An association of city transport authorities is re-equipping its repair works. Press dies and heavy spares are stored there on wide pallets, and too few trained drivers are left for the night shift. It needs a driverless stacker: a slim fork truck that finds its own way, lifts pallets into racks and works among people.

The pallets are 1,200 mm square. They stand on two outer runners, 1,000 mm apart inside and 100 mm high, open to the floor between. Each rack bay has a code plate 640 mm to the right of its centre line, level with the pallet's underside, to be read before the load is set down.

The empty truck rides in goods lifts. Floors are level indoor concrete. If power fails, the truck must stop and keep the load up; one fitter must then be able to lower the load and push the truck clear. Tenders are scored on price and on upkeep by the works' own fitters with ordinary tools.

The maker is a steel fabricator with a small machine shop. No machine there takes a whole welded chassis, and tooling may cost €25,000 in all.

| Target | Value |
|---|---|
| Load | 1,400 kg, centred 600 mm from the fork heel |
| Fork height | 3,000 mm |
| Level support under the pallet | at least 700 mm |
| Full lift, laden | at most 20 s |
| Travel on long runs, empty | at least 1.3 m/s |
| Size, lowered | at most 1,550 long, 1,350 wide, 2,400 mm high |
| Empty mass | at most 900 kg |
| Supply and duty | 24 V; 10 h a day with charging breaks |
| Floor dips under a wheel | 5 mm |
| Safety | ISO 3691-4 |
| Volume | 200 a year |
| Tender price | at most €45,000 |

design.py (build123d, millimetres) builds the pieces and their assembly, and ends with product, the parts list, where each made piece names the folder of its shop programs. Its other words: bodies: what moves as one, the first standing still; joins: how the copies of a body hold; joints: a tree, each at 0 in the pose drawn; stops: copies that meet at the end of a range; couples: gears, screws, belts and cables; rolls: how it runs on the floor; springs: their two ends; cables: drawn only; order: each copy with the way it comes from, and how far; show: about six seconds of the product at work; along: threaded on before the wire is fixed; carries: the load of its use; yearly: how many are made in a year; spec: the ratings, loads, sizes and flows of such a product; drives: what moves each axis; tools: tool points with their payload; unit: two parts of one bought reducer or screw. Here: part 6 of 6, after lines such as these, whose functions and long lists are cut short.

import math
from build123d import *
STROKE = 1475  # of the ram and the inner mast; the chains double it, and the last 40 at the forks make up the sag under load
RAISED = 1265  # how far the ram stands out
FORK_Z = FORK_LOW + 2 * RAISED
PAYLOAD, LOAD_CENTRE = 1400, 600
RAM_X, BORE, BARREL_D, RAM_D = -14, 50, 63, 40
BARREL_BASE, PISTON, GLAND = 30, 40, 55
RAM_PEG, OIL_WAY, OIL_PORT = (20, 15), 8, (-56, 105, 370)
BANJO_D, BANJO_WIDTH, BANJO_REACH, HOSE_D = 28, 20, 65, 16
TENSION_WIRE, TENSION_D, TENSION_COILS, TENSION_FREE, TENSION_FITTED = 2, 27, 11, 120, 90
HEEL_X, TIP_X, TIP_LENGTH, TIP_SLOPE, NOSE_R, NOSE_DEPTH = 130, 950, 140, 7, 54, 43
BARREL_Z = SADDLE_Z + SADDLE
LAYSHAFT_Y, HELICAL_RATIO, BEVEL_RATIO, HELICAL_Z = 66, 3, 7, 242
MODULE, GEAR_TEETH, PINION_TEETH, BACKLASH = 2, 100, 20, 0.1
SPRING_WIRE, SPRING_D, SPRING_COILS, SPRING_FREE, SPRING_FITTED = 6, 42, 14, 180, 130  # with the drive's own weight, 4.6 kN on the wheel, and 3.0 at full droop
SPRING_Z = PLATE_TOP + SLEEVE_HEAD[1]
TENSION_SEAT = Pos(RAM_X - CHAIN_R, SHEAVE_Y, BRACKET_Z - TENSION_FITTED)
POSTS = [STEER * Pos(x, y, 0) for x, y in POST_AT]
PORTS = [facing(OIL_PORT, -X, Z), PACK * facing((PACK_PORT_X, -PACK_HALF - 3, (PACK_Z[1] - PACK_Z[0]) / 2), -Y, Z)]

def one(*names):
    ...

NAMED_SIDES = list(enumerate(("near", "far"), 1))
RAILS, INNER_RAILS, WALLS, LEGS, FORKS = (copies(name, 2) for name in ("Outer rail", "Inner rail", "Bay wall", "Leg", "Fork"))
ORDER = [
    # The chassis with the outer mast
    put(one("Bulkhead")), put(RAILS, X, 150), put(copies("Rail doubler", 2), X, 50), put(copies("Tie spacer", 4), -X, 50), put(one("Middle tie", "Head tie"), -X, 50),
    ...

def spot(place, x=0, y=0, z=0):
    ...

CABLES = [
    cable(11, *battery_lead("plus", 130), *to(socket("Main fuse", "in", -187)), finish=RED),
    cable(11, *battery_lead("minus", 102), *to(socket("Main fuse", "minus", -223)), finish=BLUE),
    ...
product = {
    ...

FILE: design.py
    "couples": [
        {"follows": "carriage", "drive": "lift", "ratio": 1, "cable": True},
        {"follows": "pinion", "drive": "steering", "ratio": -GEAR_TEETH / PINION_TEETH, "between": one("Steering pinion", "Steering gear")},
        {"follows": "layshaft", "drive": "traction", "ratio": BEVEL_RATIO, "between": one("Gearbox layshaft", "Gearbox axle"), "unit": True},
        {"follows": "rotor", "drive": "layshaft", "ratio": -HELICAL_RATIO, "between": one("Gearbox input", "Gearbox layshaft"), "unit": True},
    ],
    "springs": [*[{"copy": f"Suspension spring-{k}", "from": ["drive carrier", list(spot(place, z=SPRING_Z))], "to": ["frame", list(spot(place, z=SPRING_Z + SPRING_FITTED))]}
                  for k, place in enumerate(POSTS, 1)],
                {"copy": "Tensioner spring-1", "from": ["tensioner", list(spot(TENSION_SEAT))], "to": ["frame", list(spot(TENSION_SEAT, z=TENSION_FITTED))]}],
    "rolls": {"along": [1, 0, 0], "driven_by": "traction",
              "wheels": [["traction", "Drive tyre-1"], *[[f"{side} {wheel}", f"{piece}-{k}"] for k, side in NAMED_SIDES
                                                         for wheel, piece in (("load wheel", "Load tyre"), ("castor wheel", "Castor wheel"))]]},
    "drives": [
        # 3.7 cm3 at 3000 rpm and 92 % give 10.2 l/min, or 87 mm/s; 33 kN are 168 bar and take 3.3 kW at the shaft
        {"joint": "lift", "by": one("Cylinder barrel", "Ram"), "rated": 33000, "peak": 37000, "speed": 85, "brake": True},
        {"joint": "steering", "by": one("Steering servo", "Steering shaft"), "rated": 200, "peak": 400, "speed": 72},
        {"joint": "traction", "by": one("Traction stator", "Traction rotor"), "rated": 105, "peak": 280, "speed": 747, "brake": True},
    ],
    "tools": [{"on": "Fork-1", "at": [HEEL_X + LOAD_CENTRE, 0, FORK_Z], "payload_kg": PAYLOAD}],
    "carries": [{"on": FORKS, "newtons": 13700}],
    "cables": CABLES,
    "order": ORDER,
    "show": [
        {"light": True, "seconds": 0.3},
        {"move": {"lift": -RAISED}, "seconds": 1.5},
        {"move": {"steering": 90}, "seconds": 0.5},
        {"move": {"steering": 0}, "seconds": 0.5},
        {"move": {"traction": 360}, "seconds": 1},
        {"move": {"lift": STROKE - RAISED}, "seconds": 1.7},
        {"move": {"traction": 0, "lift": 0}, "seconds": 1},
    ],
    "spec": {"grams": 740000, "volts": 24, "run_hours": 10,
             "flows": [{"of": "hydraulic oil", "bar": 190, "in": list(spot(PORTS[0], BANJO_REACH - 3, 0, BANJO_WIDTH / 2)), "out": [RAM_X, 0, BARREL_Z + BARREL_BASE + 20], "bore": OIL_WAY - 1}]},
}
